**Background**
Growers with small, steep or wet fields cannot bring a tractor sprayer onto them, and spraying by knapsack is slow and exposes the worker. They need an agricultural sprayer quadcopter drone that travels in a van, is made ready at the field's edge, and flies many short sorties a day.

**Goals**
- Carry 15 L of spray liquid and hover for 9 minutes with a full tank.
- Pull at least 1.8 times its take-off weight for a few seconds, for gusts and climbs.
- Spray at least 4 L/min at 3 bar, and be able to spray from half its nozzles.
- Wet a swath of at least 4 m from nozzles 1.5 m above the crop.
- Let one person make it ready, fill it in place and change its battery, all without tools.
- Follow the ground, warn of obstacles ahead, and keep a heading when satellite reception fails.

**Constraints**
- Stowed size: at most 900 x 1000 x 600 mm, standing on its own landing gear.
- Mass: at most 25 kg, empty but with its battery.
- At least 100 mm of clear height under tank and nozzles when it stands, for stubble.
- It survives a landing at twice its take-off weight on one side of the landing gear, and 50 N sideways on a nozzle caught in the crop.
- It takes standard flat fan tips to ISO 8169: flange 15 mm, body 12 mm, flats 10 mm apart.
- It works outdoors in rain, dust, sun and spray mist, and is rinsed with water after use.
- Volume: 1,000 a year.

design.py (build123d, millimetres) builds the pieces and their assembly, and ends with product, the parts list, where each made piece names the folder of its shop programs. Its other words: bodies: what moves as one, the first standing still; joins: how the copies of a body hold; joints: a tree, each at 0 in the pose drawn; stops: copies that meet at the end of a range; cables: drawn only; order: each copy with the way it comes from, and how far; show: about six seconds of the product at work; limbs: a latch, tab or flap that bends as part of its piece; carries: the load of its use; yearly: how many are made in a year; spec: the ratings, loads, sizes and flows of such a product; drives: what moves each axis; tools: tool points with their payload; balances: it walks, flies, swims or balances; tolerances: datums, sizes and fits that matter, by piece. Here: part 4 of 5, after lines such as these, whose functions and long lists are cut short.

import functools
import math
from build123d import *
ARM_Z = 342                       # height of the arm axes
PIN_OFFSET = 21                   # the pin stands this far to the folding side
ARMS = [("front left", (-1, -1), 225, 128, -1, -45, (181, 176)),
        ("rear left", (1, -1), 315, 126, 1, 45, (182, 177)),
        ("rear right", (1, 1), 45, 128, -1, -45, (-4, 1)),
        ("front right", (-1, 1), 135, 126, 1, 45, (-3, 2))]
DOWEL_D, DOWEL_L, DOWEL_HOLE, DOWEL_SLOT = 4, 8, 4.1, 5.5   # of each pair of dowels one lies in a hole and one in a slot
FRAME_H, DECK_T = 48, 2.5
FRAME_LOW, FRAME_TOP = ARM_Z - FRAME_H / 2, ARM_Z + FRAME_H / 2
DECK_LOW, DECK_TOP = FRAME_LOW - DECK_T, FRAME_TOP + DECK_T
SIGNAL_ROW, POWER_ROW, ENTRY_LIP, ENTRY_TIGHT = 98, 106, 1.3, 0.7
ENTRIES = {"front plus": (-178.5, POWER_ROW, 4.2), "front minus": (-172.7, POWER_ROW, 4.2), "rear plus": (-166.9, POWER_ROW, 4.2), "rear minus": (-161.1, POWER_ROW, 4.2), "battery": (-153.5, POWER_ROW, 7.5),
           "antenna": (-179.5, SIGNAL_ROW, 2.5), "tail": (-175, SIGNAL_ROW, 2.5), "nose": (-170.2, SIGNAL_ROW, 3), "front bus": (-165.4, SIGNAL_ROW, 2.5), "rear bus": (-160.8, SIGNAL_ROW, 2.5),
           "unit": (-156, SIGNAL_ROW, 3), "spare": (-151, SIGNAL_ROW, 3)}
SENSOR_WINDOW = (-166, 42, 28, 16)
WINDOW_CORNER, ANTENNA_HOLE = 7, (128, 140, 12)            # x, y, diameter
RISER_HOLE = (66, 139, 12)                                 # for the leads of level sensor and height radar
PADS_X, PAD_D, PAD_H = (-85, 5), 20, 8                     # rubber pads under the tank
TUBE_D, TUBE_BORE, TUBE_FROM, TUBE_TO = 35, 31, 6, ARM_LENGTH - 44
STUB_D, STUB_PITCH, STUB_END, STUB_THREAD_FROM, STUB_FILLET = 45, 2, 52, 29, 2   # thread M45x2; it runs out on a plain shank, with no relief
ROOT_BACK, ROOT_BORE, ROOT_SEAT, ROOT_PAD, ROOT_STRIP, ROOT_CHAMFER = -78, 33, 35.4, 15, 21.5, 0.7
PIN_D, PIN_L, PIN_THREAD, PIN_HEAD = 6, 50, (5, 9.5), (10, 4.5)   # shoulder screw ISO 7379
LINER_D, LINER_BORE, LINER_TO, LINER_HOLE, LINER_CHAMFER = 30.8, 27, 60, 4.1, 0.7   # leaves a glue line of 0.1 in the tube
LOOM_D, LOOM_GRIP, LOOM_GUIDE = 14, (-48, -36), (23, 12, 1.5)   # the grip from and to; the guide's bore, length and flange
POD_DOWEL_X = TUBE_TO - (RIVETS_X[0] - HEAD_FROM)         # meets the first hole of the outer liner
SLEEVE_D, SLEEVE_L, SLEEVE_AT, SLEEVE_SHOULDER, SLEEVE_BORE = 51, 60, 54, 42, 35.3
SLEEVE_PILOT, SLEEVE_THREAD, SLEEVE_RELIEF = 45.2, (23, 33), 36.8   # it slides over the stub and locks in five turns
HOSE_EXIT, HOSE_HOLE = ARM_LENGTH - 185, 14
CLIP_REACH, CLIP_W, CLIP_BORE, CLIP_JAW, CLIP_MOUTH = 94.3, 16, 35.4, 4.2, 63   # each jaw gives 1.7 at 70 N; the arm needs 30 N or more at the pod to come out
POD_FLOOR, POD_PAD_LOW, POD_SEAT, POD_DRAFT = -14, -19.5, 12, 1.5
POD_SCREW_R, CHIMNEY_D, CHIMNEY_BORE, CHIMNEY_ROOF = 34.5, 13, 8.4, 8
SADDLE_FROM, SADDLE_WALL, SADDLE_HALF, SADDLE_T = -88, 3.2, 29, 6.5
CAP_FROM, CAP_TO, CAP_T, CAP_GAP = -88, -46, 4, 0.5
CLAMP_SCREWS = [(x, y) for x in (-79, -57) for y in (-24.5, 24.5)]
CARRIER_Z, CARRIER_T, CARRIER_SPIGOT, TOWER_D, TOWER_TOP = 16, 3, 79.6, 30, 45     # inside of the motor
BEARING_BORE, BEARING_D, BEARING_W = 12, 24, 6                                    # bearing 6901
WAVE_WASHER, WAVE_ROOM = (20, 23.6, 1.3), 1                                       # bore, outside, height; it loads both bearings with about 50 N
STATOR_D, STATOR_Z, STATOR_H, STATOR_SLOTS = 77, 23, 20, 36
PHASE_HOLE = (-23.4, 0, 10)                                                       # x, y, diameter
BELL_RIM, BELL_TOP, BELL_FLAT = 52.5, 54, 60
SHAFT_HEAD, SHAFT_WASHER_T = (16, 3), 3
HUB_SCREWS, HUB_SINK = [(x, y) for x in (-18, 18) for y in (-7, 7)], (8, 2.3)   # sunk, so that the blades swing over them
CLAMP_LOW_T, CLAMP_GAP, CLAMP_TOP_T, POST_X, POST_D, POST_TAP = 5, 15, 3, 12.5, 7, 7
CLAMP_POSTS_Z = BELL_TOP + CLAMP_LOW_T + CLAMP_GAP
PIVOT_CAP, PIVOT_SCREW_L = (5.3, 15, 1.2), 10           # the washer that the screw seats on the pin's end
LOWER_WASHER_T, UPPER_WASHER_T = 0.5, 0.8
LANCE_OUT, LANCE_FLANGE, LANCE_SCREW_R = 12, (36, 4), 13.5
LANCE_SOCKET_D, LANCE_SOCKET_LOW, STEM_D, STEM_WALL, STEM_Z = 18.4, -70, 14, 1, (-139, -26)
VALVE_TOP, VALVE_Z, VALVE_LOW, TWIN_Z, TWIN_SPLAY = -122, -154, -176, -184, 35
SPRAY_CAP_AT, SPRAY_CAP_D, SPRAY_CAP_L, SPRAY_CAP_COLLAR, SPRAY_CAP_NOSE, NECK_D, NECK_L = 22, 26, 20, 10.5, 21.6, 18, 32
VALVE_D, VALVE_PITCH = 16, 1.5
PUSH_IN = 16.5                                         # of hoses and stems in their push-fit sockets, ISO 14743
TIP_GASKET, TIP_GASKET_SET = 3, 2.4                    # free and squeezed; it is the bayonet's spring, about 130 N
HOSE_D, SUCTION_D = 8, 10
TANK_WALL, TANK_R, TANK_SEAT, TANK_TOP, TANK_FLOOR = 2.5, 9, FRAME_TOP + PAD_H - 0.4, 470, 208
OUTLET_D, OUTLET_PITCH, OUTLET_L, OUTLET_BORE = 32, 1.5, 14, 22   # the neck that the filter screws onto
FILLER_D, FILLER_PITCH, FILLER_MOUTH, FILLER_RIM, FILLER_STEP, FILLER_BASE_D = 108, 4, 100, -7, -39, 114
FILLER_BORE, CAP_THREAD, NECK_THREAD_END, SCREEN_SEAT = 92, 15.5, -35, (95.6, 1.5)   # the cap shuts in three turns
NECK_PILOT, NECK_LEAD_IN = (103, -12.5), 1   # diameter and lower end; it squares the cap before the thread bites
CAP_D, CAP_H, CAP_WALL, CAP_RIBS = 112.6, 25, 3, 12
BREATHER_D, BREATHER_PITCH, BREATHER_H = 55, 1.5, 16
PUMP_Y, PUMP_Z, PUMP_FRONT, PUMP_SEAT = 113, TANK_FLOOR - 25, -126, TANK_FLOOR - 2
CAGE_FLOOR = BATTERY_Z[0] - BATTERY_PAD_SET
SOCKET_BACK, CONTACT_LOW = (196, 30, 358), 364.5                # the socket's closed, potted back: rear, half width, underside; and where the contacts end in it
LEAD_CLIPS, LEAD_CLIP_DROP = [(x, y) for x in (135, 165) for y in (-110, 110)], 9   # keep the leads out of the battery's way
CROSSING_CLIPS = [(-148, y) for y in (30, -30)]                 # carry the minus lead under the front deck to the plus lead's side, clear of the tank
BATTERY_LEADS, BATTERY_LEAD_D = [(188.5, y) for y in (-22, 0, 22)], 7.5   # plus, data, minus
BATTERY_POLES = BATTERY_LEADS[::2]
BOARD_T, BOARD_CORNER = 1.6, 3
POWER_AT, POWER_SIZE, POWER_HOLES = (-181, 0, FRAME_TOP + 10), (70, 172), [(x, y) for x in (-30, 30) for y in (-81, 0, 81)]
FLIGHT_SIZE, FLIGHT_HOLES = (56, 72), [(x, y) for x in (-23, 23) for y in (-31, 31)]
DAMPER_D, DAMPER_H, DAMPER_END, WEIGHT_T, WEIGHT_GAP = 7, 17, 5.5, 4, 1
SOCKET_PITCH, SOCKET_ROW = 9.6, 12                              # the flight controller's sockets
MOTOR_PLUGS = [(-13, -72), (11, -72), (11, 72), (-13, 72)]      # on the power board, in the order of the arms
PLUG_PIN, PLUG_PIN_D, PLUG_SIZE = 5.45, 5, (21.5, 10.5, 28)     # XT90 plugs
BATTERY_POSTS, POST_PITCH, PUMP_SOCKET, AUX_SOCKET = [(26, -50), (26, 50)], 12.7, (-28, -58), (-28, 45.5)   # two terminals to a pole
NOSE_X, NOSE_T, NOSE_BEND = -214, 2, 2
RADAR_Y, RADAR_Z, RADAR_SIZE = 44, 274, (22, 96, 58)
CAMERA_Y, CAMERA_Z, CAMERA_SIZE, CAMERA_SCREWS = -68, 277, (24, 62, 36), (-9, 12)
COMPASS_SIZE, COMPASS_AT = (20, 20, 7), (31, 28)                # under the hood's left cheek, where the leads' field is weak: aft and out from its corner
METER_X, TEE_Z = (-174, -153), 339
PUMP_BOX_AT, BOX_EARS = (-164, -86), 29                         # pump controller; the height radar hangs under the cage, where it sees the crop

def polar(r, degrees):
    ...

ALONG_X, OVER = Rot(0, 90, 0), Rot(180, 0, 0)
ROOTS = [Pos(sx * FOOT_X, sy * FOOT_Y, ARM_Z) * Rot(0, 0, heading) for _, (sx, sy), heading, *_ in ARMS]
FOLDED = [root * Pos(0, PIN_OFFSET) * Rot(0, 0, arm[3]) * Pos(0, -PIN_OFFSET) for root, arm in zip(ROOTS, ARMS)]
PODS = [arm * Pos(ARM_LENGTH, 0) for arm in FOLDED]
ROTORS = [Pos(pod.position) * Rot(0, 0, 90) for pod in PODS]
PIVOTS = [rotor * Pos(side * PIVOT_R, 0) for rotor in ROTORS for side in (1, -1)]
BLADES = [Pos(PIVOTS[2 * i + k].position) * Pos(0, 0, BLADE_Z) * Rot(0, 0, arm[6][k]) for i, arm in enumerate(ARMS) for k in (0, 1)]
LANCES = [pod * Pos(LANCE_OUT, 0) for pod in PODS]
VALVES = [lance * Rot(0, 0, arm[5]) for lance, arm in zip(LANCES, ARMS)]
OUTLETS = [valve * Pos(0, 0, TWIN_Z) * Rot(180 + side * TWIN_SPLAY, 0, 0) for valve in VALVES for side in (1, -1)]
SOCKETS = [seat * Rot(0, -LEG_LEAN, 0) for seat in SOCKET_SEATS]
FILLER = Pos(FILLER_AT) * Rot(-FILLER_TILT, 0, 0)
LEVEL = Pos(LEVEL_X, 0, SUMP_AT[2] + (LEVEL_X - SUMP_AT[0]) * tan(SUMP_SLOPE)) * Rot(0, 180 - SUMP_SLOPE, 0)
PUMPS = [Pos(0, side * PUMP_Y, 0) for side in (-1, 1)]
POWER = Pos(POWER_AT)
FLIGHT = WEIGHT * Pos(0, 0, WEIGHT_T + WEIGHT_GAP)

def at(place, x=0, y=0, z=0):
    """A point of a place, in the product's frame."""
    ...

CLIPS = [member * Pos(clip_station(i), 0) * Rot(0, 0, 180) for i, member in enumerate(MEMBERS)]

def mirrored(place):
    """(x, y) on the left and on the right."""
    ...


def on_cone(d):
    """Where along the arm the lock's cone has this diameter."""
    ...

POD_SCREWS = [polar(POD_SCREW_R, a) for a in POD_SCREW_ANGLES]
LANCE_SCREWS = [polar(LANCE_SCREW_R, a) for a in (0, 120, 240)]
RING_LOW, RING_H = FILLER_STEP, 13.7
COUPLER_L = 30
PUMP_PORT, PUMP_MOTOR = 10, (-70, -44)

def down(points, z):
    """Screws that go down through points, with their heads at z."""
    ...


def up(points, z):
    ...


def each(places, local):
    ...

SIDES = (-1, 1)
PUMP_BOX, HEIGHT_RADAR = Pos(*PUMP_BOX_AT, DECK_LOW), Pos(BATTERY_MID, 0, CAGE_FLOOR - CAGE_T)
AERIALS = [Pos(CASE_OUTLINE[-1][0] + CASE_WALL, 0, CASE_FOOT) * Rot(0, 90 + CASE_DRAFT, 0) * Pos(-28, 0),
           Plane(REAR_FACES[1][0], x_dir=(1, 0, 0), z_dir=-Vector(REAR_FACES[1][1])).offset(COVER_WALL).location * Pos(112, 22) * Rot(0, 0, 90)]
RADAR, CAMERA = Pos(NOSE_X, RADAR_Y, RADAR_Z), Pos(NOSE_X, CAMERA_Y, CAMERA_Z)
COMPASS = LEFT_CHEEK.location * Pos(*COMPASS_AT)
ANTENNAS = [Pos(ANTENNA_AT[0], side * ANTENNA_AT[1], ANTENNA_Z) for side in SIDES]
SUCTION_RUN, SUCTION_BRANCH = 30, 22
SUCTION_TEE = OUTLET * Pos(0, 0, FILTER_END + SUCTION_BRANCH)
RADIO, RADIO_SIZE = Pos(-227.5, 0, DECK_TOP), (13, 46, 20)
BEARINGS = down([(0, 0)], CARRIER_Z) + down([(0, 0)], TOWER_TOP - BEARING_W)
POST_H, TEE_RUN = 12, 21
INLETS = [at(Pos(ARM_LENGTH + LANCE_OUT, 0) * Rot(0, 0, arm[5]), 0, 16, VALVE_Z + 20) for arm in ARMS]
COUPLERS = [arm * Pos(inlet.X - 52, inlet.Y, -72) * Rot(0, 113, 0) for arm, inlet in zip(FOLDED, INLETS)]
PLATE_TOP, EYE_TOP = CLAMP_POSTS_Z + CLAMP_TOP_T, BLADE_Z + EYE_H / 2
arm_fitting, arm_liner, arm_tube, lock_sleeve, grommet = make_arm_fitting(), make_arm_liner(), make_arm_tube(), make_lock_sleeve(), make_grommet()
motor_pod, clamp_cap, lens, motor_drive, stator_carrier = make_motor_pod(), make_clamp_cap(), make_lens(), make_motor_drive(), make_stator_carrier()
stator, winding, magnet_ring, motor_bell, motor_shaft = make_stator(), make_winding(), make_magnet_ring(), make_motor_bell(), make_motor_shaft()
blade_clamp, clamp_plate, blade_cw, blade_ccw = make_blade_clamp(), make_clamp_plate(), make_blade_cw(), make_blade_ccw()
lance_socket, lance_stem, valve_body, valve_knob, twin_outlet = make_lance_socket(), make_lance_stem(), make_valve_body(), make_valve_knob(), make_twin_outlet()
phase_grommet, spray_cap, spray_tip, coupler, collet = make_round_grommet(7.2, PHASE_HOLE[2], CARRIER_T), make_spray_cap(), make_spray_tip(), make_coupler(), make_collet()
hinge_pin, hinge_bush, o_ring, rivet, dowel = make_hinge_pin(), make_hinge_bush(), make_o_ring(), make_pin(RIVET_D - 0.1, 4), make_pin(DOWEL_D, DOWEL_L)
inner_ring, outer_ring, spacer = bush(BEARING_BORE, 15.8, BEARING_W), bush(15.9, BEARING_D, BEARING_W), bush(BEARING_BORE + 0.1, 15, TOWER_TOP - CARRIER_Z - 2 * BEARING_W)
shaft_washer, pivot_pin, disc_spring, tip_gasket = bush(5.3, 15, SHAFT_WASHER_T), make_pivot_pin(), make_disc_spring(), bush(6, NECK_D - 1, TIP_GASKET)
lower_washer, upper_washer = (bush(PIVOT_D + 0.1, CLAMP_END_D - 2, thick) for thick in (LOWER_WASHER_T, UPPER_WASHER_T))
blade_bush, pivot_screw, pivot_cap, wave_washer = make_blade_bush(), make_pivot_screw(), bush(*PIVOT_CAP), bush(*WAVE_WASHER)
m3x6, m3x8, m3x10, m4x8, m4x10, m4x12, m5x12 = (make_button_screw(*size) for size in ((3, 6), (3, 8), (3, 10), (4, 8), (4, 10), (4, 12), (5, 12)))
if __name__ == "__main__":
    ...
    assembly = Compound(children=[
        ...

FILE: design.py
        *[p * Pos(HOSE_EXIT, 0) * grommet for p in FOLDED],  # Hose grommet
        *[p * motor_pod for p in PODS],  # Motor pod
        *[p * Pos(POD_DOWEL_X, 0, -TUBE_D / 2 - SADDLE_WALL) * dowel for p in FOLDED],  # Pod dowel
        *[p * clamp_cap for p in PODS],  # Clamp cap
        *[p * m4x10 for p in each(PODS, down(CLAMP_SCREWS, CAP_GAP + CAP_T))],  # Clamp screw
        *[p * lens for p in PODS],  # Lens
        *[p * motor_drive for p in PODS],  # Motor drive
        *[p * stator_carrier for p in PODS],  # Stator carrier
        *[p * m4x10 for p in each(PODS, up(POD_SCREWS, CHIMNEY_ROOF))],  # Carrier screw
        *[p * Pos(*PHASE_HOLE[:2], CARRIER_Z) * phase_grommet for p in PODS],  # Phase grommet
        *[p * stator for p in PODS],  # Motor stator
        *[p * winding for p in each(PODS, down([(0, 0)], STATOR_Z + STATOR_H) + up([(0, 0)], STATOR_Z))],  # Motor winding
        *[p * outer_ring for p in each(PODS, BEARINGS)],  # Bearing outer ring
        *[p * Pos(0, 0, TOWER_TOP - BEARING_W - WAVE_ROOM) * wave_washer for p in PODS],  # Wave washer
        *[p * inner_ring for p in each(ROTORS, BEARINGS)],  # Bearing inner ring
        *[p * Pos(0, 0, CARRIER_Z + BEARING_W) * spacer for p in ROTORS],  # Bearing spacer
        *[p * magnet_ring for p in ROTORS],  # Motor magnet ring
        *[p * motor_bell for p in ROTORS],  # Motor bell
        *[p * motor_shaft for p in ROTORS],  # Motor shaft
        *[p * Pos(0, 0, CARRIER_Z - SHAFT_WASHER_T) * shaft_washer for p in ROTORS],  # Shaft washer
        *[p * Pos(0, 0, CARRIER_Z - SHAFT_WASHER_T) * OVER * m5x12 for p in ROTORS],  # Shaft screw
        *[p * Pos(0, 0, BELL_TOP) * blade_clamp for p in ROTORS],  # Blade clamp
        *[p * m4x10 for p in each(ROTORS, down(HUB_SCREWS, BELL_TOP + CLAMP_LOW_T - HUB_SINK[1]))],  # Hub screw
        *[p * Pos(0, 0, BELL_TOP) * pivot_pin for p in PIVOTS],  # Pivot pin
        *[p * Pos(0, 0, CLAMP_POSTS_Z - CLAMP_GAP) * lower_washer for p in PIVOTS],  # Lower blade washer
        *[p * Pos(0, 0, EYE_TOP) * upper_washer for p in PIVOTS],  # Upper blade washer
        *[p * Pos(0, 0, EYE_TOP + UPPER_WASHER_T) * disc_spring for p in PIVOTS],  # Disc spring
        *[p * blade_cw for k, p in enumerate(BLADES) if ARMS[k // 2][4] < 0],  # Rotor blade CW
        *[p * blade_ccw for k, p in enumerate(BLADES) if ARMS[k // 2][4] > 0],  # Rotor blade CCW
        *[p * blade_bush for p in BLADES],  # Blade bush
        *[p * Pos(0, 0, CLAMP_POSTS_Z) * clamp_plate for p in ROTORS],  # Clamp plate
        *[p * Pos(0, 0, PLATE_TOP) * pivot_cap for p in PIVOTS],  # Pivot washer
        *[p * Pos(0, 0, PLATE_TOP + PIVOT_CAP[2]) * pivot_screw for p in PIVOTS],  # Pivot screw
        *[p * m3x8 for p in each(ROTORS, down([(-POST_X, 0), (POST_X, 0)], PLATE_TOP))],  # Post screw
        *[p * lance_socket for p in LANCES],  # Lance socket
        *[p * m3x8 for p in each(LANCES, up(LANCE_SCREWS, POD_PAD_LOW - LANCE_FLANGE[1]))],  # Lance screw
        *[p * Pos(0, 0, STEM_Z[0]) * lance_stem for p in LANCES],  # Lance stem
        *[p * valve_body for p in VALVES],  # Nozzle body
        *[p * Pos(STEM_D / 2 + 6, 0, VALVE_TOP - 7) * ALONG_X * m3x6 for p in VALVES],  # Stem screw
        *[p * Pos(13, 0, VALVE_Z) * ALONG_X * valve_knob for p in VALVES],  # Nozzle valve knob
        *[p * twin_outlet for p in VALVES],  # Twin outlet
        *[p * Pos(0, 0, NECK_L) * tip_gasket for p in OUTLETS],  # Tip gasket
        *[p * Pos(0, 0, NECK_L + TIP_GASKET_SET) * spray_tip for p in OUTLETS],  # Spray tip
        *[p * Pos(0, 0, SPRAY_CAP_AT) * spray_cap for p in OUTLETS],  # Spray cap
        *[p * coupler for p in COUPLERS],  # Hose coupler
        *[p * collet for p in each(COUPLERS, down([(0, 0)], COUPLER_L / 2) + up([(0, 0)], -COUPLER_L / 2))],  # Coupler collar
    ])


# ================================================================ the product
def made(name, material, finish, **more):
    return {name: {"folder": name.lower().replace(" ", "_"), "material": material, "finish": finish, **more}}


def bought(name, what, finish=None, material=None, grams=None, threads=()):
    words = {"finish": finish, "material": material, "grams": grams, "threads": list(threads)}
    return {name: {"bought": what, **{k: v for k, v in words.items() if v}}}


def thread(male, d, pitch, a, b):
    return {"male": male, "d": d, "pitch": pitch, "from": list(a), "to": list(b)}


AL, AL_PROFILE, AL_SHEET, AL_CAST = "aluminium 6061-T6", "aluminium 6063-T6", "aluminium 5052-H32", "aluminium A380"
BLACK, BLUE, COATED, GREY, DARK = "#1b1b1d anodised", "#1546d2 anodised", "#1b1b1d paint", "#9c9c9e plastic", "#1e1e20 plastic"
BATTERY = "smart battery, lithium polymer 14S 51.8 V 20 Ah 15C, with protection, main fuse that passes 300 A for seconds, thermistor, switch, CAN bus and latching anti-spark plug"
BATTERY_SOCKET = "blind-mate battery socket 350 A with two floating sprung contacts and four data contacts, potted back with leads, IP67"
MOTOR = "frameless brushless outrunner motor 7720, 36 slots, 40 poles, 100 rpm/V, 52 V 3800 W peak, sensorless"
PUMP = "diaphragm pump with brushless outrunner motor 52 V 60 W, 3.5 L/min, 5 bar"
NOZZLE = "anti-drip nozzle body with diaphragm check valve, 8 mm push-fit"
COUPLER = "push-fit straight coupler 8 mm"
CAMERA_UNIT = "FPV camera 12 V 2.5 W with two LED lamps"
SCREWS = {"ISO7380 M5x12": ["Lower root screw", "Upper root screw", "Shaft screw"], "ISO7380 M3x6": ["Stem screw", "Damper screw"], "ISO7380 M3x10": ["Case screw", "Flight board screw"],
          "ISO7380 M4x8": ["Lower frame screw", "Upper frame screw", "Bracket screw", "Pump screw"], "ISO7380 M4x10": ["Socket screw", "Clamp screw", "Carrier screw", "Guide screw", "Catch screw", "Hub screw"],
          "ISO7380 M4x12": ["Clip screw", "Cage screw", "Battery socket screw", "Nose screw", "Cover screw"],
          "ISO7380 M3x8": ["Radar screw", "Camera screw", "Unit screw", "Power board screw", "Post screw", "Lance screw"],
          "ISO4762 M5x40": ["Leg bolt"]}
LOCKS = dict.fromkeys(("Cover screw", "Radar screw", "Unit screw", "Case screw", "Guide screw", "Catch screw"), "nylon lock patch")

PIECES = {
    **made("Front bottom deck", AL, BLACK), **made("Rear bottom deck", AL, BLACK), **made("Front top deck", AL, BLACK), **made("Rear top deck", AL, BLACK),
    **made("Side rail", AL_PROFILE, "#2a2d32 anodised"), **made("Cross member", AL_PROFILE, "#2a2d32 anodised"),
    **made("Hinge root", AL, BLACK, threads=[thread(True, STUB_D, STUB_PITCH, (STUB_THREAD_FROM, 0, 0), (round(on_cone(STUB_D), 1), 0, 0))]),
    **made("Arm fitting", AL, BLUE), **made("Arm liner", AL, BLUE),
    **made("Lock sleeve", AL, BLUE, threads=[thread(False, STUB_D, STUB_PITCH, *[(0, 0, z) for z in SLEEVE_THREAD])]),
    **made("Stowage clip", "PA6-GF30", DARK), **made("Landing loop", AL, COATED), **made("Leg socket", AL_CAST, COATED),
    **made("Battery cage", AL_SHEET, BLACK), **made("Nose bracket", AL_SHEET, BLACK), **made("Hood bracket", AL_SHEET, BLACK),
    **made("Hood", "PC-ABS", GREY), **made("Rear cover", "PC-ABS", GREY), **made("Tank", "HDPE", "#e4e4e6 plastic"),
    **made("Avionics case", "PC-ABS V0", DARK), **made("Battery guide", "acetal (POM)", DARK), **made("Tank catch", "acetal (POM)", DARK),
    **made("Filler neck", "HDPE", "#e4e4e6 plastic", threads=[thread(True, FILLER_D, FILLER_PITCH, (0, 0, NECK_PILOT[1]), (0, 0, NECK_THREAD_END))]),
    **made("Filler cap", "PP", DARK, threads=[thread(False, FILLER_D, FILLER_PITCH, (0, 0, -CAP_H), (0, 0, CAP_THREAD - CAP_H))]), **made("Tether ring", "PP", DARK),
    **made("Vent cap", "PP", "#ececec plastic", threads=[thread(False, BREATHER_D, BREATHER_PITCH, (0, 0, 0), (0, 0, BREATHER_H + 1))]),
    **made("Motor pod", AL_CAST, COATED), **made("Clamp cap", AL_PROFILE, BLACK), **made("Lens", "PC", "#e6e8ee plastic"),
    **made("Stator carrier", AL, BLACK), **made("Motor bell", AL, "aluminium"), **made("Motor shaft", "stainless steel 303", "stainless steel"),
    **made("Blade clamp", AL, "#2c2c2e anodised"), **made("Clamp plate", AL, "#56565a anodised"), **made("Pivot pin", "stainless steel 420", "stainless steel"),
    **made("Rotor blade CW", "PA6-CF30", "#323234 plastic"), **made("Rotor blade CCW", "PA6-CF30", "#323234 plastic"),
    **made("Lance socket", "PA6-GF30", DARK), **made("Lance stem", AL_PROFILE, BLACK),
    **made("Spray cap", "acetal (POM)", "#0f9f6c plastic"), **made("Gyro weight", "stainless steel 304", "stainless steel"),
    **made("Inner entry seal", "rubber EPDM", "black rubber"), **made("Middle entry seal", "rubber EPDM", "black rubber"), **made("Outer entry seal", "rubber EPDM", "black rubber"),
    **made("Power board", "FR4", "black"), **made("Flight controller board", "FR4", "green"),
    **{name: {"bought": f"{size} A2, {LOCKS.get(name, 'thread lock')}", "material": "stainless steel 304", "finish": "blackened steel"} for size, names in SCREWS.items() for name in names},
    **bought("Leg nut", "ISO7040 M5", "stainless steel", "stainless steel 304"), **bought("Cage nut", "ISO10511 M4", "stainless steel", "stainless steel 304"),
    **bought("Hinge nut", "ISO7040 M5", "blackened steel", "stainless steel 304"), **bought("Hinge washer", "ISO7089 M6", "blackened steel", "stainless steel 304"),
    **bought("Hinge pin", "shoulder screw ISO 7379 6 x 50, M5, class 12.9, zinc-nickel", "blackened steel", "steel", 15, [thread(True, PIN_THREAD[0], 0.8, (0, 0, -PIN_L), (0, 0, -PIN_L - PIN_THREAD[1]))]),
    **bought("Pivot screw", "flanged button head screw ISO 7380-2 M5x10, class 10.9, zinc-nickel, thread lock", "blackened steel", "steel", 2.9, [thread(True, 5, 0.8, (0, 0, 0), (0, 0, -PIVOT_SCREW_L))]),
    **bought("Pivot washer", "large washer ISO 7093 M5, 5.3 x 15 x 1.2, A2", "blackened steel", "stainless steel 304", 1.5),
    **{name: {"bought": f"ISO2338 {DOWEL_D}x{DOWEL_L}", "material": "stainless steel 303", "finish": "stainless steel"} for name in ("Root dowel", "Rail dowel", "Cross member dowel", "Pod dowel", "Strap dowel")},
    **bought("Antenna nut", "ISO4035 M12x1", "stainless steel", "stainless steel 304"),
    **bought("Hood screw", "TAPPING 4.2x13 A2", "stainless steel"),
    **{name: {"bought": size, "material": "stainless steel 303", "finish": "stainless steel"}
       for size, names in (("CLINCH M4", ("Socket nut", "Cover nut", "Bracket nut")), ("CLINCH M3", ("Unit nut", "Radar nut", "Case nut"))) for name in names},
    **bought("Sleeve O-ring", "ORING 35x2"), **bought("Standoff", "STANDOFF M3x10"), **bought("Tank pad", f"FOOT {PAD_D}x{PAD_H}"),
    **bought("Bearing outer ring", "BEARING 6901"), **bought("Bearing inner ring", "BEARING 6901"),
    **bought("Arm tube", "woven carbon fibre tube 35 x 31, cut and drilled", "#2b2b2c plastic", "carbon fibre", 165),
    **bought("Arm pin", "aluminium pin 3.9 x 4, anodised", BLUE, "aluminium", 0.2),
    **bought("Hinge bush", "flanged PTFE-lined plain bearing 6 x 8 x 8, stainless back", "stainless steel", "stainless steel 304", 1.8),
    **bought("Hose grommet", "oval rubber grommet 28 x 14", "black rubber", "rubber EPDM", 1),
    **bought("Phase grommet", "rubber grommet 7 x 10 x 3", "black rubber", "silicone", 0.3),
    **bought("Loom grip", "split rubber cable bush 14 x 33 x 12", "black rubber", "rubber EPDM", 9), **bought("Loom guide", "open snap bush with a flared mouth, 23 x 27 x 12", DARK, "PA6", 2.4),
    **bought("Sensor grommet", "rubber grommet 28 x 16 x 2.5", "black rubber", "rubber EPDM", 0.6),
    **bought("Deck grommet", "rubber grommet 9 x 12 x 2.5", "black rubber", "rubber EPDM", 0.4), **bought("Board spacer", "nylon spacer 3.2 x 6 x 1", "white plastic", "PA6", 0.02),
    **bought("Battery pad", "self-adhesive closed-cell EPDM foam pad 18 x 16 x 10, firm, 75 kPa at 25 %", "black rubber", "foam", 0.6),
    **bought("Tank bumper", "self-adhesive rubber edge trim for 2.5 mm sheet, 250 long", "black rubber", "rubber EPDM", 7.5), **bought("Lead clip", "self-adhesive cable clip 8 mm", DARK, "PA6", 0.8),
    **bought("Case seal", "self-adhesive closed-cell EPDM foam tape 4 x 3", "black rubber", "foam", 1.2), **bought("Case vent", "self-adhesive breathing membrane 12 mm on a polyester ring, IP67", "white plastic", "PET", 0.1),
    **bought("Bearing spacer", "ground spacer 12 x 15 x 17", "stainless steel", "stainless steel 304", 8.3),
    "Wave washer": {"bought": "wave spring washer 20 x 23.6 for bearing 6901", "finish": "stainless steel", "material": "stainless steel 301", "grams": 0.3, "flexible": True},
    **bought("Blade bush", "knurled mould-in bush 8.1 x 18 x 13, hard-anodised", "#56565a anodised", "aluminium 7075-T6", 7.4),
    **bought("Motor stator", MOTOR, "steel", "electrical steel", 328), **bought("Motor winding", MOTOR, "copper", "copper", 45),
    **bought("Motor magnet ring", MOTOR, COATED, "steel", 185),
    **bought("Motor drive", "potted field-oriented motor drive (ESC) 14S 80 A with CAN and navigation lamp", "#23302a plastic", "aluminium", 85),
    **bought("Shaft washer", "hardened washer 5.3 x 15 x 3", "stainless steel", "stainless steel 420", 3.6),
    **bought("Lower blade washer", "PTFE friction washer 8 x 23 x 0.5", "#3a3a3c plastic", "PTFE", 0.4),
    **bought("Upper blade washer", "PTFE-faced thrust washer 8 x 23 x 0.8", "blackened steel", "stainless steel 304", 2.1),
    "Disc spring": {"bought": "disc spring DIN 2093 18 x 8.2 x 0.5", "finish": "stainless steel", "material": "stainless steel 301", "grams": 0.8, "flexible": True},
    **bought("Nozzle body", NOZZLE, DARK, "acetal (POM)", 18, [thread(False, 3, 0.5, (11, 0, VALVE_TOP - 7), (STEM_D / 2, 0, VALVE_TOP - 7)), thread(True, VALVE_D, VALVE_PITCH, (0, 0, VALVE_LOW + 9), (0, 0, VALVE_LOW))]),
    **bought("Nozzle valve knob", NOZZLE, DARK, "acetal (POM)", 8),
    **bought("Twin outlet", "twin nozzle adapter M16x1.5 with two bayonet necks", DARK, "acetal (POM)", 17, [thread(False, VALVE_D, VALVE_PITCH, (0, 0, VALVE_LOW + 9), (0, 0, VALVE_LOW))]),
    **bought("Spray tip", "flat fan spray tip 50-015, ISO 8169", "#0f9f6c plastic", "acetal (POM)", 1),
    **bought("Tip gasket", "flat gasket 17 x 6 x 3, 60 Shore A", "black rubber", "rubber FKM", 1.1),
    **bought("Hose coupler", COUPLER, DARK, "acetal (POM)", 5), **bought("Coupler collar", COUPLER, "#2a35c8 plastic", "acetal (POM)", 0.5),
    **bought("Pressure tee", "push-fit tee 8 mm", DARK, "acetal (POM)", 8), **bought("Suction tee", "push-fit tee 10 mm", DARK, "acetal (POM)", 14),
    **bought("Outlet valve", "spin-weld tank outlet M32x1.5 with self-closing valve", "white plastic", "HDPE", 12, [thread(True, OUTLET_D, OUTLET_PITCH, (0, 0, 2.5), (0, 0, OUTLET_L))]),
    **bought("Sensor neck", "spin-weld fitting M32x1.5", "white plastic", "HDPE", 7, [thread(True, OUTLET_D, OUTLET_PITCH, (0, 0, 2.5), (0, 0, OUTLET_L))]),
    **bought("Outlet filter", "screw-on tank strainer M32x1.5, 50 mesh", "#b8b8ba plastic", "PP", 20, [thread(False, OUTLET_D, OUTLET_PITCH, (0, 0, 5), (0, 0, OUTLET_L + 1.5))]),
    **bought("Port gasket", "flat gasket 30 x 22 x 2", "black rubber", "rubber FKM", 1.2),
    **bought("Filler screen", "tank basket strainer 92 mm", "white plastic", "PP", 20), **bought("Filler gasket", "closed-cell EPDM foam gasket 106 x 93 x 5.5", "black rubber", "foam", 1.5),
    **bought("Level sensor", "screw-on float level sensor 5 V, M32x1.5", "white plastic", "PP", 45, [thread(False, OUTLET_D, OUTLET_PITCH, (0, 0, 5), (0, 0, OUTLET_L + 1.5))]),
    **bought("Breather", "tank breather with spin-weld flange", "white plastic", "HDPE", 25, [thread(True, BREATHER_D, BREATHER_PITCH, (0, 0, 0), (0, 0, BREATHER_H))]),
    **bought("Pump boss", "closed spin-weld boss with a stainless M4 insert", "white plastic", "HDPE", 0.8, [thread(False, 4, 0.7, (0, 0, PUMP_SEAT - TANK_FLOOR), (0, 0, 5.5))]),
    **bought("Pump", PUMP, DARK, "PA6-GF30", 260), **bought("Pump rotor", PUMP, COATED, "steel", 60),
    **bought("Flow meter", "two-channel turbine flow meter 5 V, 0.3 to 6 L/min", DARK, "acetal (POM)", 70),
    **bought("Pump controller", "two-channel brushless pump driver 15 to 60 V, potted", DARK, "aluminium", 72),
    **bought("Height radar", "terrain-following radar 24 GHz 12 V 1.1 W", DARK, "PC", 60), **bought("Obstacle radar", "obstacle radar 77 GHz 12 V 2.5 W", "#3a3a3c plastic", "PC", 130),
    **bought("Camera", CAMERA_UNIT, DARK, "aluminium", 60, [thread(False, 3, 0.5, (0, 0, z), (-8, 0, z)) for z in CAMERA_SCREWS]), **bought("Camera lamp", CAMERA_UNIT, "#f0e060 plastic", "PC", 0.2),
    **bought("Antenna", "RTK GNSS helix antenna 5 V", DARK, "PC", 25, [thread(True, 12, 1, (0, 0, 0), (0, 0, -11))]),
    **bought("Radio module", "2.4 GHz control and video radio with RTK receiver and separate stop output, 12 V 3 W", DARK, "PC", 45), **bought("Radio aerial", "self-adhesive 2.4 GHz dipole antenna", DARK, "FR4", 1),
    **bought("Compass", "potted magnetometer 12 V 0.2 W with CAN, self-adhesive", DARK, "PC", 5),
    **bought("Damper", "silicone gel vibration mount 7 x 17, 1.1 N/mm, M3 female both ends", "#c8d4dc rubber", "silicone", 2,
             [thread(False, 3, 0.5, (0, 0, z), (0, 0, z + side * (DAMPER_END - 0.5))) for z, side in ((0, 1), (DAMPER_H, -1))]),
    **bought("Motor plug", "XT90 socket and plug, 90 A", "#e8b020 plastic", "PA6", 15), **bought("Battery terminal", "pair of press-fit terminals M5, 180 A each, with a two-hole cable lug", "brass", "brass", 22),
    **bought("Battery socket", BATTERY_SOCKET, DARK, "PA6-GF30", 62), **bought("Socket contact", BATTERY_SOCKET, "brass", "brass", 4), **bought("Battery pole", BATTERY, "brass", "brass", 5),
    **bought("Battery", BATTERY, "#7d8088 plastic", "PC", 6200), **bought("Battery guard", BATTERY, DARK, "TPU", 6), **bought("Battery handle", BATTERY, DARK, "PA6", 40),
    **bought("Battery latch", BATTERY, DARK, "PA6", 5), **bought("Battery display", BATTERY, "#333335 plastic", "PC", 5),
}


def copies(name, count):
    return [f"{name}-{k + 1}" for k in range(count)]


def of(i, name, count=1):
    """The copies of a piece that belong to arm (or pump) i."""
    return [f"{name}-{i * count + k + 1}" for k in range(count)]

def one(i, name):
    return of(i, name)[0]


def blades(i):
    return of(i // 2, "Rotor blade CCW" if ARMS[i][4] > 0 else "Rotor blade CW", 2)


def jaws(i):
    return [f"{ARMS[i][0]} clip {side} jaw" for side in ("lower", "upper")]


def xyz(point):
    return [round(v, 3) for v in point]


def way(place, x=0, y=0, z=0):
    """A direction of a place, in the product's frame."""
    return xyz((at(place, x, y, z) - place.position).normalized())


ON_ARM = {"Arm fitting": 1, "Hinge bush": 2, "Arm liner": 2, "Arm tube": 1, "Arm pin": 6, "Strap dowel": 2, "Loom guide": 1, "Hose grommet": 1, "Motor pod": 1, "Pod dowel": 1, "Clamp cap": 1, "Clamp screw": 4, "Lens": 1, "Motor drive": 1,
          "Stator carrier": 1, "Phase grommet": 1, "Carrier screw": 4, "Motor stator": 1, "Motor winding": 2, "Bearing outer ring": 2, "Wave washer": 1, "Lance socket": 1, "Lance screw": 3, "Lance stem": 1, "Nozzle body": 1,
          "Stem screw": 1, "Nozzle valve knob": 1, "Twin outlet": 1, "Tip gasket": 2, "Spray tip": 2, "Spray cap": 2, "Hose coupler": 1, "Coupler collar": 2}
ON_ROTOR = {"Motor magnet ring": 1, "Motor bell": 1, "Motor shaft": 1, "Bearing inner ring": 2, "Bearing spacer": 1, "Shaft washer": 1, "Shaft screw": 1, "Blade clamp": 1, "Hub screw": 4, "Pivot pin": 2,
            "Lower blade washer": 2, "Upper blade washer": 2, "Disc spring": 2, "Clamp plate": 1, "Pivot washer": 2, "Pivot screw": 2, "Post screw": 2}
NAMES = [arm[0] for arm in ARMS]
UP, DOWN = [0, 0, 1], [0, 0, -1]
SLEEVE_LOCKED, SLEEVE_BACK = STUB_END - SLEEVE_SHOULDER - SLEEVE_AT, HOSE_EXIT - HOSE_HOLE - 2.5 - SLEEVE_AT - SLEEVE_L
# each blade turns by this from its stowed heading to stand straight out
SPREAD = [[(90 * side - heading + 180) % 360 - 180 for side, heading in zip((1, -1), arm[6])] for arm in ARMS]
BLADE_SWING = 118   # from there it swings so far on, until its collar meets a post of the clamp
JAW_ROOT, JAW_SPREAD = (76, 12), 3.8   # where each jaw of a clip bends, in (y, z), and by how much as the tube snaps through
ALL_JAWS = {jaw: JAW_SPREAD for i in range(4) for jaw in jaws(i)}
ALL_OPEN = {f"{name} fold": -arm[3] for name, arm in zip(NAMES, ARMS)}
HALF_OPEN, AJAR = -65, -30   # each folded pod lies in the next arm's way, so the arm before is swung out first
ALL_SPREAD = {f"{name} blade {k + 1}": SPREAD[i][k] for i, name in enumerate(NAMES) for k in (0, 1)}

BODIES, JOINTS, STOPS, DRIVES, LIMBS = {"frame": []}, [], [], [], []
ENTRY_STRIPS = ["Outer entry seal", "Inner entry seal", "Middle entry seal"]
SPIN_WELDED = ["Filler neck-1", "Breather-1", "Sensor neck-1", "Outlet valve-1", *copies("Pump boss", 8)]
SEATED = {"Front bottom deck-1": of(0, "Socket nut", 4) + of(3, "Socket nut", 4) + copies("Unit nut", 4) + copies("Sensor grommet", 2),
          "Rear bottom deck-1": of(1, "Socket nut", 4) + of(2, "Socket nut", 4) + of(1, "Deck grommet", 2),
          "Front top deck-1": copies("Standoff", 6) + copies("Case nut", 4), "Rear top deck-1": copies("Cover nut", 4) + of(0, "Deck grommet", 2),
          "Nose bracket-1": copies("Radar nut", 4), "Battery cage-1": of(2, "Unit nut", 2), "Hood bracket-1": ["Bracket nut-1"], "Hood bracket-2": ["Bracket nut-2"],
          **{one(k, member): of(k, dowel, n) for member, dowel, n in (("Side rail", "Rail dowel", 4), ("Cross member", "Cross member dowel", 2)) for k in (0, 1)},
          **{one(i, "Hinge root"): of(i, "Root dowel", 3) for i in range(4)}}
JOINS = [*[[c, "Tank-1", "weld"] for c in SPIN_WELDED],
         *[[c, sheet, "press"] for sheet, seated in SEATED.items() for c in seated],   # nuts and standoffs clinch, and grommets snap in
         ["Suction tee-1", "Outlet filter-1", "press"], *[[c, "Flow meter-1", "press"] for c in copies("Pressure tee", 2)],   # push-fit collets, released by hand
         *[[c, f"{deck} deck-1", "glue"] for c, deck in zip(copies("Tank bumper", 3), ("Front bottom", "Rear bottom", "Rear top"))],
         *[[c, "Front top deck-1", "press"] for strip in ENTRY_STRIPS for c in copies(strip, 2)], *[[c, "Battery cage-1", "glue"] for c in copies("Battery pad", 4)], ["Compass-1", "Hood-1", "glue"],
         ["Battery latch-1", "Battery socket-1", "snap"],
         *[[c, "Power board-1", "solder"] for c in copies("Motor plug", 4) + copies("Battery terminal", 2)],
         *[[c, "Avionics case-1", "glue"] for c in ("Case seal-1", "Case vent-1", "Radio aerial-1")], ["Radio aerial-2", "Rear cover-1", "glue"],
         *[[c, "Rear top deck-1", "glue"] for c in copies("Lead clip", 4)], *[[c, "Front top deck-1", "glue"] for c in of(2, "Lead clip", 2)],
         ["Radio module-1", "Front top deck-1", "glue"], *[[c, f"Side rail-{k % 2 + 1}", "glue"] for k, c in enumerate(copies("Tank pad", 4))],   # adhesive tape
         *[["Tank-1", c, "rests"] for c in copies("Tank pad", 4)]]
for i, name in enumerate(NAMES):
    arm, sleeve, rotor = f"{name} arm", f"{name} sleeve", f"{name} rotor"
    BODIES[arm] = [c for piece, n in ON_ARM.items() for c in of(i, piece, n)]
    BODIES[sleeve] = [one(i, "Lock sleeve"), one(i, "Sleeve O-ring")]
    BODIES[rotor] = [c for piece, n in ON_ROTOR.items() for c in of(i, piece, n)]
    others = {f"{NAMES[i - k]} fold": AJAR for k in (1, 2)} if i % 2 else {f"{NAMES[i - 1]} fold": HALF_OPEN}
    JOINTS += [{"name": f"{name} fold", "type": "hinge", "on": "frame", "moves": arm, "at": xyz(at(ROOTS[i], 0, PIN_OFFSET)), "axis": UP, "range": [-ARMS[i][3], 0], "after": {**ALL_JAWS, **others},
                "holds_by": [one(i, "Stowage clip"), one(i, "Arm tube")]},
               # the sleeve slides, and for its last 10 mm screws onto the stub
               {"name": f"{name} lock", "type": "turn-slide", "on": arm, "moves": sleeve, "at": xyz(at(FOLDED[i], SLEEVE_AT)), "axis": way(FOLDED[i], 1), "range": [SLEEVE_LOCKED, SLEEVE_BACK], "after": ALL_OPEN,
                "holds_by": [one(i, "Sleeve O-ring"), one(i, "Arm tube")]},
               {"name": f"{name} rotor", "type": "hinge", "on": arm, "moves": rotor, "at": xyz(at(PODS[i], z=STATOR_Z)), "axis": UP, "after": {**ALL_OPEN, **ALL_SPREAD}}]
    for k, blade in enumerate(blades(i)):
        BODIES[f"{name} blade {k + 1}"] = [blade, of(i, "Blade bush", 2)[k]]
        JOINS.append([blade, of(i, "Blade bush", 2)[k], "overmould"])
        JOINTS.append({"name": f"{name} blade {k + 1}", "type": "hinge", "on": rotor, "moves": f"{name} blade {k + 1}", "at": xyz(BLADES[2 * i + k].position), "axis": UP,
                       "range": sorted([0, SPREAD[i][k] + math.copysign(BLADE_SWING, SPREAD[i][k])]), "after": ALL_OPEN, "holds_by": [of(i, "Upper blade washer", 2)[k], blade]})
    for side, jaw in zip(SIDES, jaws(i)):
        low, high = sorted((side * JAW_ROOT[1], side * TUBE_D))
        LIMBS.append({"name": jaw, "of": one(i, "Stowage clip"), "box": [[-CLIP_W, JAW_ROOT[0], low], [CLIP_W, CLIP_REACH + TUBE_D, high]],
                      "at": xyz(at(CLIPS[i], 0, JAW_ROOT[0], side * JAW_ROOT[1])), "axis": way(CLIPS[i], side), "range": [0, JAW_SPREAD]})
    STOPS += [{"joint": f"{name} fold", "at": -ARMS[i][3], "between": [one(i, "Arm fitting"), one(i, "Hinge root")]}, {"joint": f"{name} fold", "at": 0, "between": [one(i, "Arm tube"), one(i, "Stowage clip")]}]
    # with a full tank a rotor lifts 90 N at 3070 rpm and takes 3.5 N m; at its peak it lifts twice that
    DRIVES.append({"joint": f"{name} rotor", "by": [one(i, "Motor stator"), one(i, "Motor magnet ring")], "rated": 3.8, "peak": 7, "speed": 4400 * 6})
    # the hose grommet snaps in
    JOINS += [[one(i, a), one(i, b), how] for a, b, how in (
        ("Arm tube", "Arm fitting", "glue"), ("Pod dowel", "Motor pod", "press"), ("Hose grommet", "Arm tube", "press"), ("Loom grip", "Hinge root", "press"),
        ("Lens", "Motor pod", "glue"), ("Motor drive", "Motor pod", "glue"), ("Motor stator", "Stator carrier", "glue"), ("Motor magnet ring", "Motor bell", "press"),
        ("Motor magnet ring", "Motor bell", "glue"), ("Motor shaft", "Motor bell", "press"), ("Lance stem", "Lance socket", "glue"))]
    inner_liner, outer_liner = of(i, "Arm liner", 2)
    JOINS += [[c, inner_liner, "glue"] for c in (*of(i, "Arm pin", 6), one(i, "Arm fitting"), one(i, "Arm tube"))] + [[one(i, "Arm tube"), outer_liner, "glue"]]
    JOINS += [[one(i, "Loom guide"), inner_liner, "press"], *[[c, one(i, "Twin outlet"), "snap"] for c in of(i, "Spray cap", 2)]]
    JOINS.append([of(i, "Bearing outer ring", 2)[0], one(i, "Stator carrier"), "press"])
    # the inner rings are a push fit, clamped with their spacer by the shaft screw
    JOINS += [[c, one(i, to), "press"] for piece, to in (("Hinge bush", "Arm fitting"), ("Strap dowel", "Arm fitting"), ("Pivot pin", "Blade clamp"), ("Bearing inner ring", "Motor shaft")) for c in of(i, piece, 2)]
for i, name in enumerate(("left pump", "right pump")):
    BODIES[f"{name} rotor"] = [one(i, "Pump rotor")]
    JOINTS.append({"name": name, "type": "hinge", "on": "frame", "moves": f"{name} rotor", "at": xyz(at(PUMPS[i], PUMP_MOTOR[0], 0, PUMP_Z)), "axis": [1, 0, 0]})
    DRIVES.append({"joint": name, "by": [one(i, "Pump"), one(i, "Pump rotor")], "rated": 0.18, "peak": 0.3, "speed": 3000 * 6})

# Supply rails
#   51.8 V (58.8 V full), 100 A in hover, 300 A for seconds: battery -> socket (350 A) -> two 16 mm2 leads, tied together in the left side rail -> terminals of the power board (360 A a pole).
#     Each motor, 25 A in hover and 75 A for seconds: copper for 45 A lasting -> XT90 plug -> 12 AWG silicone pair through hinge and arm -> its drive (80 A) -> three 12 AWG PTFE phase leads. The drive lights the pod's lamp.
#     Pumps, 2.5 A: fuse on the power board -> pump controller -> a three-core lead to each pump. The battery's own protection, and behind it the main fuse inside the battery, clears a short on the main leads.
#   12 V for flight controller and radio, 0.35 A of 1 A: its own fuse and converter on the power board -> a resettable fuse for the radio. The flight controller takes either 12 V rail through a diode,
#     so a short on one rail leaves it running, with one source of heading.
#   12 V for the sensors outside, 0.53 A of 1 A: second fuse and converter -> a resettable fuse on the flight controller for the camera, for the height radar, and for the obstacle radar with the compass.
#   5 V, 0.2 A: regulator on the flight controller -> its own chips and, through a resettable fuse, the level sensor; the pump controller feeds the flow meter, the radio the antennas.
#   Commands: one CAN pair runs to each drive, another to the pump controller, the radars, the compass and the battery, which reports charge, current, cells and temperature.
#   The heading comes from the two RTK antennas, and without them from the compass, corrected for the battery's current; the control link has an aerial at the nose and one at the tail.
#   Leads of pumps and sensors plug in at their units; these plugs, and the leads' braided sleeves except at the hinges, are not drawn
#   Every lead is laid with its plugs on, and the split seals, grips and guides close round it afterwards; an arm comes off with its leads once they are unplugged at the boards.
#   As an arm opens, its loom slides 50 into the tube: the leads lie slack there, and the hose runs out through its grommet.
#   The tank is filled in place. For service it lifts out once its hoses, leads and two catches are undone and its strainer is unscrewed, which shuts the outlet.
#   Stopping: the guarded stop key on the hand controller, then the battery's own switch. The radio's stop line switches off the transceiver of the drives' CAN pair, past the flight controller's processor;
#     a drive stops when its command is lost.
RED, HOSE, SLEEVED = "#b01818 rubber", "#dcdce0 plastic", "black rubber"
WIRE_D, PHASE_D, SIGNAL_D, WINDOW_Z = 4.2, 3.2, 2.5, FRAME_TOP + DECK_T / 2
IN_LOOM = {"hose": (0, -2.3), "plus": (2.15, 3.45), "minus": (-2.15, 3.45), "bus": (-5, -0.3)}   # across and up, from the sleeve's middle


def spot(point, heading, body="frame", place=Pos()):
    return [body, xyz(at(place, *point)), way(place, *heading)]


def cable(d, finish, *through):
    return {"d": d, "finish": finish, "through": list(through)}


def entry(name, s, z=WINDOW_Z, heading=DOWN):
    """Over, in or under a cable's hole in the entry seal."""
    x, y, _ = ENTRIES[name]
    return spot((x, s * y, z), heading)


def over_board(start, name, s):
    """From a plug up, over in a half circle, and down through the entry seal."""
    across = Vector(entry(name, s, start.Z)[1]) - start
    return [spot(start, UP), spot(start + across / 2 + Vector(0, 0, across.length / 2), across), entry(name, s, start.Z), entry(name, s)]


def along_rail(s, y, z, end=72):
    """Aft from the front bay, in the side rail's channel."""
    return [spot((-146, s * (y - 23), z), (0.5, s, 0)), spot((-112, s * y, z), (1, 0, 0)), spot((end, s * y, z), (1, 0, 0))]


def to_root(i, h, rail_z, rail_y=158):
    """From the front bay to arm i's root: straight across, or back along the side rail."""
    end, s = ARMS[i][1]
    if end < 0:
        return [spot((ROOT_BACK, 0, h), (1, -0.6 * s, 0), place=ROOTS[i])]
    return [*along_rail(s, rail_y, rail_z), spot((108, s * 140, rail_z), (1, -s * 0.7, 0)), spot((140, s * 128, ARM_Z + h), (1, 0, 0)), spot((ROOT_BACK, 0, h), (1, 0.2 * s, 0), place=ROOTS[i])]


def through_hinge(i, across=0, h=0):
    """From the grip round the hinge pin, where the loom is longest with the arm folded, and through the guide into the tube."""
    arm, bend = f"{NAMES[i]} arm", PIN_OFFSET + 4
    swung = lambda degrees: Pos(0, PIN_OFFSET) * Rot(0, 0, degrees) * Pos(0, -bend)
    return [*[spot((x, across, h), (1, 0, 0), place=ROOTS[i]) for x in LOOM_GRIP], *[spot((0, across, h), (1, 0, 0), place=ROOTS[i] * swung(a)) for a in (0, 45)],
            spot((0, across, h), (1, 0, 0), arm, FOLDED[i] * swung(0)), *[spot((x, across, h), (1, 0, 0), arm, FOLDED[i]) for x in (LINER_TO, 2 * LINER_TO)]]


def to_drive(i, h, y):
    arm = f"{NAMES[i]} arm"
    return [spot((-90, 0, h), (1, 0, 0), arm, PODS[i]), spot((-42, y, 2), (1, 0, -0.1), arm, PODS[i]), spot((-17, y, POD_FLOOR + 6), (1, 0, -1), arm, PODS[i])]


def from_flight(k, s, lane, name):
    """From a socket at the flight controller's side, over the motor plugs and down through the entry seal."""
    start, top = at(FLIGHT, k * SOCKET_PITCH, s * FLIGHT_SIZE[1] / 2, 4), POWER_AT[2] + BOARD_T + PLUG_SIZE[2] + 2.5
    return [spot(start, (0, s, 0)), spot((lane, s * 68, top), (0, s, 0.1)), spot((lane, s * 79, top), (0, s, -0.1)), entry(name, s, top - 22), entry(name, s)]


def to_sensor_window(x, s):
    return [spot((x, s * 70, 348), (0, -s, -0.2)), spot((x, s * SENSOR_WINDOW[1], FRAME_LOW + 4), DOWN), spot((x, s * SENSOR_WINDOW[1], DECK_LOW - 2), DOWN)]


def to_riser(s):
    """Along the side rail, and down through the rear deck between tank and battery."""
    x, y, _ = RISER_HOLE
    return [*along_rail(s, 154, 343, 36), spot((x - 6, s * (y + 6), 337), (1, -s, -1)), spot((x, s * y, FRAME_LOW), DOWN), spot((x, s * (y - 4), 280), (0, -s * 0.2, -1))]


def to_socket(s, z):
    """From the side rail through the clips, wide of the battery's corner, into the rear cross member."""
    (first, y), (last, _) = LEAD_CLIPS[1::2]
    return [spot((104, s * 134, z - 2), (1, -s, 0.1)), spot((first - 3, s * y, z), (1, 0, 0)), spot((last + 5, s * y, z), (1, 0, 0)), spot((BATTERY_LEADS[0][0], s * 88, z - 3), (0, -s, -0.3))]


CABLES = []
for i, (name, (end, s), *_) in enumerate(ARMS):
    arm, plug, which = f"{name} arm", at(POWER, *MOTOR_PLUGS[i], BOARD_T + PLUG_SIZE[2]), name.split()[0]
    for pin, pole, h, rail_z, y in ((-PLUG_PIN, "plus", 0, 334, -4), (PLUG_PIN, "minus", 4.6, 338.5, 4)):
        CABLES.append(cable(WIRE_D, SLEEVED, *over_board(plug + Vector(pin, 0, 0), f"{which} {pole}", s), *to_root(i, h, rail_z), *through_hinge(i, *IN_LOOM[pole]), *to_drive(i, h, y)))
    CABLES.append(cable(SIGNAL_D, SLEEVED, *from_flight(0.5 * end, s, POWER_AT[0] - 1 + 1.4 * end, f"{which} bus"), *to_root(i, 8.6, 343, 161), *through_hinge(i, *IN_LOOM["bus"]), *to_drive(i, 8.6, 0)))
    CABLES.append(cable(LOOM_D, SLEEVED, *through_hinge(i)))
    CABLES += [cable(PHASE_D, SLEEVED, spot((-21 + x, 4 * y, POD_FLOOR + 6), UP, arm, PODS[i]), spot((PHASE_HOLE[0] + x, y, CARRIER_Z), UP, arm, PODS[i]),
                     spot((PHASE_HOLE[0] + x, y, STATOR_Z - 1.5), (-0.2, 0, 1), arm, PODS[i])) for x, y in (polar(1.9, a) for a in (60, 180, 300))]
    tee_x, inlet = METER_X[end > 0], INLETS[i]
    CABLES.append(cable(HOSE_D, HOSE, spot((tee_x, s * (TEE_RUN - PUSH_IN), TEE_Z), (0, s, 0)), spot((tee_x, s * 30, TEE_Z), (0, s, 0)), spot((-163 if end < 0 else -152, s * 100, 328), (0.1, s, 0)),
                        *to_root(i, -7, 327.5), *through_hinge(i, *IN_LOOM["hose"]), spot((HOSE_EXIT - 50, 0, -6), (1, 0, 0), arm, FOLDED[i]), spot((HOSE_EXIT, 0, -17), (1, 0, -0.65), arm, FOLDED[i]),
                        spot((0, 0, -COUPLER_L / 2 - 8), UP, arm, COUPLERS[i]), spot((0, 0, COUPLER_L / 2 + 6), UP, arm, COUPLERS[i]),
                        spot((inlet.X, inlet.Y, -112), DOWN, arm, FOLDED[i]), spot((inlet.X, inlet.Y, inlet.Z - 16), DOWN, arm, FOLDED[i])))
CLIP_Z, PUMP_BOX_SIDE = FRAME_TOP - LEAD_CLIP_DROP, PUMP_BOX_AT[1] + 23.5
LEAD_X, CROSSING_X, SAG = BATTERY_LEADS[0][0], CROSSING_CLIPS[0][0], 3 * BATTERY_LEAD_D
# from the entry seals to the socket: plus, and minus, which crosses under the front deck and is tied to it from there on
MAIN_WAYS = [[spot((-143, -131, 346), (0.5, -1, 0)), *along_rail(-1, 158, 349)[1:], *to_socket(-1, CLIP_Z), spot((LEAD_X, -46, 334), (0, 1, 0))],
             [spot((ENTRIES["battery"][0], POWER_ROW - SAG, WINDOW_Z - SAG), (0, -1, 0)), *[spot((x, y + reach, CLIP_Z), (0, -1, 0)) for (x, y), reach in zip(CROSSING_CLIPS, (5, -5))],
              spot((CROSSING_X + 4, -118, CLIP_Z), (0, -1, 0)), *along_rail(-1, 158, CLIP_Z, 50)[1:], spot((88, -133, 351), (1, 0.9, -0.2)), *to_socket(-1, CLIP_Z - 10)[1:],
              spot((LEAD_X, -48, 326), (0, 1, 0)), spot((LEAD_X, -8, 326), (0, 1, 0))]]
ANTENNA_LANES = [(162.4, 360.4), (158, 357)]   # (y, z) in the left and the right rail
for k, s in enumerate(SIDES):
    post = at(POWER, *BATTERY_POSTS[k], BOARD_T + POST_H - 4)
    CABLES += [
        cable(BATTERY_LEAD_D, (RED, SLEEVED)[k], spot(post + Vector(0, s * (POST_PITCH / 2 + 5), 0), (0, s, 0.25)), spot((post.X + 1, s * 85, post.Z + 4.5), (0, s, 0)), entry("battery", s),
              *MAIN_WAYS[k], *[spot((*BATTERY_POLES[k], z), UP) for z in (SOCKET_BACK[2], CONTACT_LOW)]),
        cable(SIGNAL_D, SLEEVED, spot((0, s * RADIO_SIZE[1] / 2, 15), (0, s, 0), place=RADIO), spot((-216, s * 66, 384), (0.7, s, 0)), spot((-200, s * 83, 384), (1, s * 0.3, 0)), spot((-186, s * 91, 382), (1, s, -0.4)),
              entry("antenna", s), *along_rail(s, *ANTENNA_LANES[k], 90), spot((*mirrored(ANTENNA_HOLE)[k], WINDOW_Z), (0.3, 0, 1)),
              spot((160, s * 146, 395), (1, s * 0.2, 0.2)), spot((0, 0, -11), UP, place=ANTENNAS[k])),
        cable(SUCTION_D, HOSE, spot((0, s * (SUCTION_RUN - PUSH_IN), 0), (0, s, 0), place=SUCTION_TEE), spot((0, s * 36, 0), (0, s, 0), place=SUCTION_TEE), spot((-168, s * 94, 150), (0, s, 0.8)),
              spot((PUMP_FRONT - 9, s * PUMP_Y, PUMP_Z - PUMP_PORT), (1, 0, 0)), spot((PUMP_FRONT - 8 + PUSH_IN, s * PUMP_Y, PUMP_Z - PUMP_PORT), (1, 0, 0))),
        cable(HOSE_D, HOSE, spot((PUMP_FRONT - 8 + PUSH_IN, s * PUMP_Y, PUMP_Z + PUMP_PORT), (-1, 0, 0)), spot((PUMP_FRONT - 9, s * PUMP_Y, PUMP_Z + PUMP_PORT), (-1, 0, 0)), spot((-165, s * 78, 211), (0, -s, 0.45)),
              spot((METER_X[k], 0, DECK_LOW - 46), UP), spot((METER_X[k], 0, DECK_LOW - 42 + PUSH_IN), UP)),
        cable(4, SLEEVED, spot((-108, s * (PUMP_Y + 23), PUMP_Z), (0, s, 0)), spot((-128, s * 153, PUMP_Z + 10), (-1, 0, 0.5)), spot((-144, s * 120, 240), (0, -s, 0.6)),
              *([spot((-143, 0, 262), (0, -1, 0.1))] if s > 0 else []), spot((-154, PUMP_BOX_AT[1] + s * 10, DECK_LOW - 24), (0, -0.6 * (s > 0), 1)))]
CABLES += [
    cable(3, SLEEVED, *from_flight(-1.5, 1, -194, "nose"), *to_sensor_window(-166, 1), spot((NOSE_X + 14, RADAR_Y, RADAR_Z + 4), (-1, 0, 0)), spot((NOSE_X, RADAR_Y, RADAR_Z + 4), (-1, 0, 0))),
    cable(3, SLEEVED, *from_flight(-1.5, -1, -194, "nose"), *to_sensor_window(-167.5, -1), spot((NOSE_X + 14, CAMERA_Y, CAMERA_Z + 1.5), (-1, 0, 0)), spot((NOSE_X, CAMERA_Y, CAMERA_Z + 1.5), (-1, 0, 0))),
    cable(3, SLEEVED, *from_flight(1.5, -1, -170, "unit"), *to_sensor_window(-163.5, -1), spot((-163.5, -53, 302), (0, -1, 0)), spot((-163.5, PUMP_BOX_SIDE, 302), (0, -1, 0))),
    cable(3, RED, spot((*PUMP_SOCKET, BOARD_T + 6), UP, place=POWER), spot((-209, -74, 398), (0.1, -1, 0)), spot((-192, -83, 392), (1, -0.1, -0.2)), spot((-170, -86, 386), (1, -0.5, -0.2)), entry("spare", -1),
          *to_sensor_window(-159.5, -1), spot((-156, -53, 302), (0, -1, 0)), spot((-156, PUMP_BOX_SIDE, 302), (0, -1, 0))),
    cable(SIGNAL_D, SLEEVED, spot((-170, -14, 297), (0, -1, 0)), spot((-172, PUMP_BOX_SIDE, 297), (0, -1, 0))),
    cable(3, RED, spot((*AUX_SOCKET, BOARD_T + 7), UP, place=POWER), spot((-41, 34, 24), (-0.5, -1, 0), place=POWER), spot((-FLIGHT_SIZE[0] / 2, SOCKET_ROW, 4), (1, 0, 0), place=FLIGHT)),
    cable(3, SLEEVED, spot((0, -SOCKET_ROW, RADIO_SIZE[2]), UP, place=RADIO), spot((-FLIGHT_SIZE[0] / 2, -SOCKET_ROW, 4), (1, 0, 0), place=FLIGHT)),
    # the radio's stop line
    cable(SIGNAL_D, RED, spot((0, -21, RADIO_SIZE[2]), UP, place=RADIO), spot((-FLIGHT_SIZE[0] / 2, -21, 4), (1, 0, 0), place=FLIGHT)),
    # height radar, level sensor and the battery's data
    cable(3, SLEEVED, *from_flight(1.5, 1, -170, "unit"), spot((-158, 102, 357), (0.2, 1, -1.2)), *to_riser(1), spot((84, 108, CAGE_FLOOR), (0.3, -0.4, -1)), spot((0, 60, -10), (0.1, -1, 0), place=HEIGHT_RADAR), spot((0, 23.5, -10), (0, -1, 0), place=HEIGHT_RADAR)),
    cable(SIGNAL_D, SLEEVED, spot((FLIGHT_SIZE[0] / 2, -SOCKET_PITCH, 4), (1, -0.4, 0), place=FLIGHT), spot((-147, -30, 402), (0, -1, 0.1)), spot((-149, -76, 404), (-0.3, -1, 0)),
          spot((-167, -91, 393), (-1, -0.4, -0.8)), entry("tail", -1), *to_riser(-1), spot((56, -108, 176), (-0.1, 0.6, -1)), spot((26, -40, 136), (-0.4, 1, -0.3)), spot((0, 0, 27), DOWN, place=LEVEL)),
    cable(3, SLEEVED, spot((FLIGHT_SIZE[0] / 2, 0, 4), (1, 0.4, 0), place=FLIGHT), spot((-147, 22, 402), (0, 1, 0.1)), spot((-153, 76, 401), (-0.3, 1, -0.1)), entry("spare", 1), spot((-146, 101, 353), (1, 0.6, 0)),
          spot((-140, 122, 356), (0.1, 1, 0)), *along_rail(1, 154, 356, 52)[1:], spot((88, 133, CLIP_Z), (1, -0.8, 0)), *to_socket(1, CLIP_Z)[1:], spot((LEAD_X + 6, 18, 338), (0, -1, 0)), spot((*BATTERY_LEADS[1], SOCKET_BACK[2] - 2), UP), spot((*BATTERY_LEADS[1], SOCKET_BACK[2]), UP)),
    # the compass, plugged into the obstacle radar's second port
    cable(SIGNAL_D, SLEEVED, spot((-8, -30, RADAR_SIZE[2] / 2), UP, place=RADAR), spot((-224, 8, 338), (-0.3, -0.1, 1)), spot((-245.5, -12, 367), (-0.7, -0.7, 1)), spot((-250, -70, 404), (0.2, -1, 0.4)),
          spot((0, -COMPASS_SIZE[1] / 2, COMPASS_SIZE[2] / 2), (0, 1, 0), place=COMPASS)),
    # the radio's two aerials
    cable(1.4, SLEEVED, spot((0, 0, RADIO_SIZE[2]), UP, place=RADIO), spot((0, 0, 1), DOWN, place=AERIALS[0])),
    cable(SIGNAL_D, SLEEVED, spot((0, 16, RADIO_SIZE[2]), UP, place=RADIO), spot((-218, 62, 389), (0.7, 1, -0.2)), spot((-200, 83, 387), (1, 0.3, 0)), spot((-183, 90, 385), (1, 0.8, -0.4)),
          entry("tail", 1), *along_rail(1, 161, 357, 90), spot((ANTENNA_HOLE[0] - 2.5, ANTENNA_HOLE[1] + 1.5, WINDOW_Z), (0.2, 0, 1)),
          spot((120, 168, 393), (-0.2, 1, 0.1)), spot((0, 0, 1), DOWN, place=AERIALS[1])),
    cable(4, SLEEVED, spot((0, -10, 8), (0, -1, 0.1), place=FILLER), spot((0, -48, 11), (0, -1, 0), place=FILLER), spot((0, -66, -8), DOWN, place=FILLER),
          spot((0, -FILLER_D / 2 - 7, RING_LOW + 3), (0, 0.2, -1), place=FILLER))]   # the filler cap's strap


def put(names, heading=None, travel=None, **more):
    step = {"put": [names] if isinstance(names, str) else names, **more}
    return {**step, "from": heading, "travel": travel} if heading else step


def group(name, *steps):
    return {"group": name, "steps": list(steps)}


def with_nuts(sheet, heading):
    """A sheet, with its nuts and grommets pressed in on the bench."""
    return group(sheet, put(sheet), put(SEATED[sheet], heading, 20))


def with_dowels(member):
    """A member of the frame gets its dowels, and is set on the bottom decks by them."""
    below, above = (SEATED[member][:2], SEATED[member][2:]) if member.startswith("Hinge root") else (SEATED[member], [])
    return [group(member, put(member), put(below, DOWN, 12), *([put(above, UP, 12)] if above else [])), put(f"@{member}", UP, 60)]


def leg_steps(k):
    legs = (2 * k, 2 * k + 1)
    return [group(f"landing gear {k + 1}", put(f"Landing loop-{k + 1}"), *[put(one(i, "Leg socket"), way(SOCKETS[i], z=1), 70) for i in legs]),
            put(f"@landing gear {k + 1}", DOWN, 40), put(of(k, "Socket screw", 8), DOWN, 320),
            *[put(one(i, piece), way(SOCKETS[i], y=side), 55) for i in legs for piece, side in (("Leg bolt", 1), ("Leg nut", -1))]]
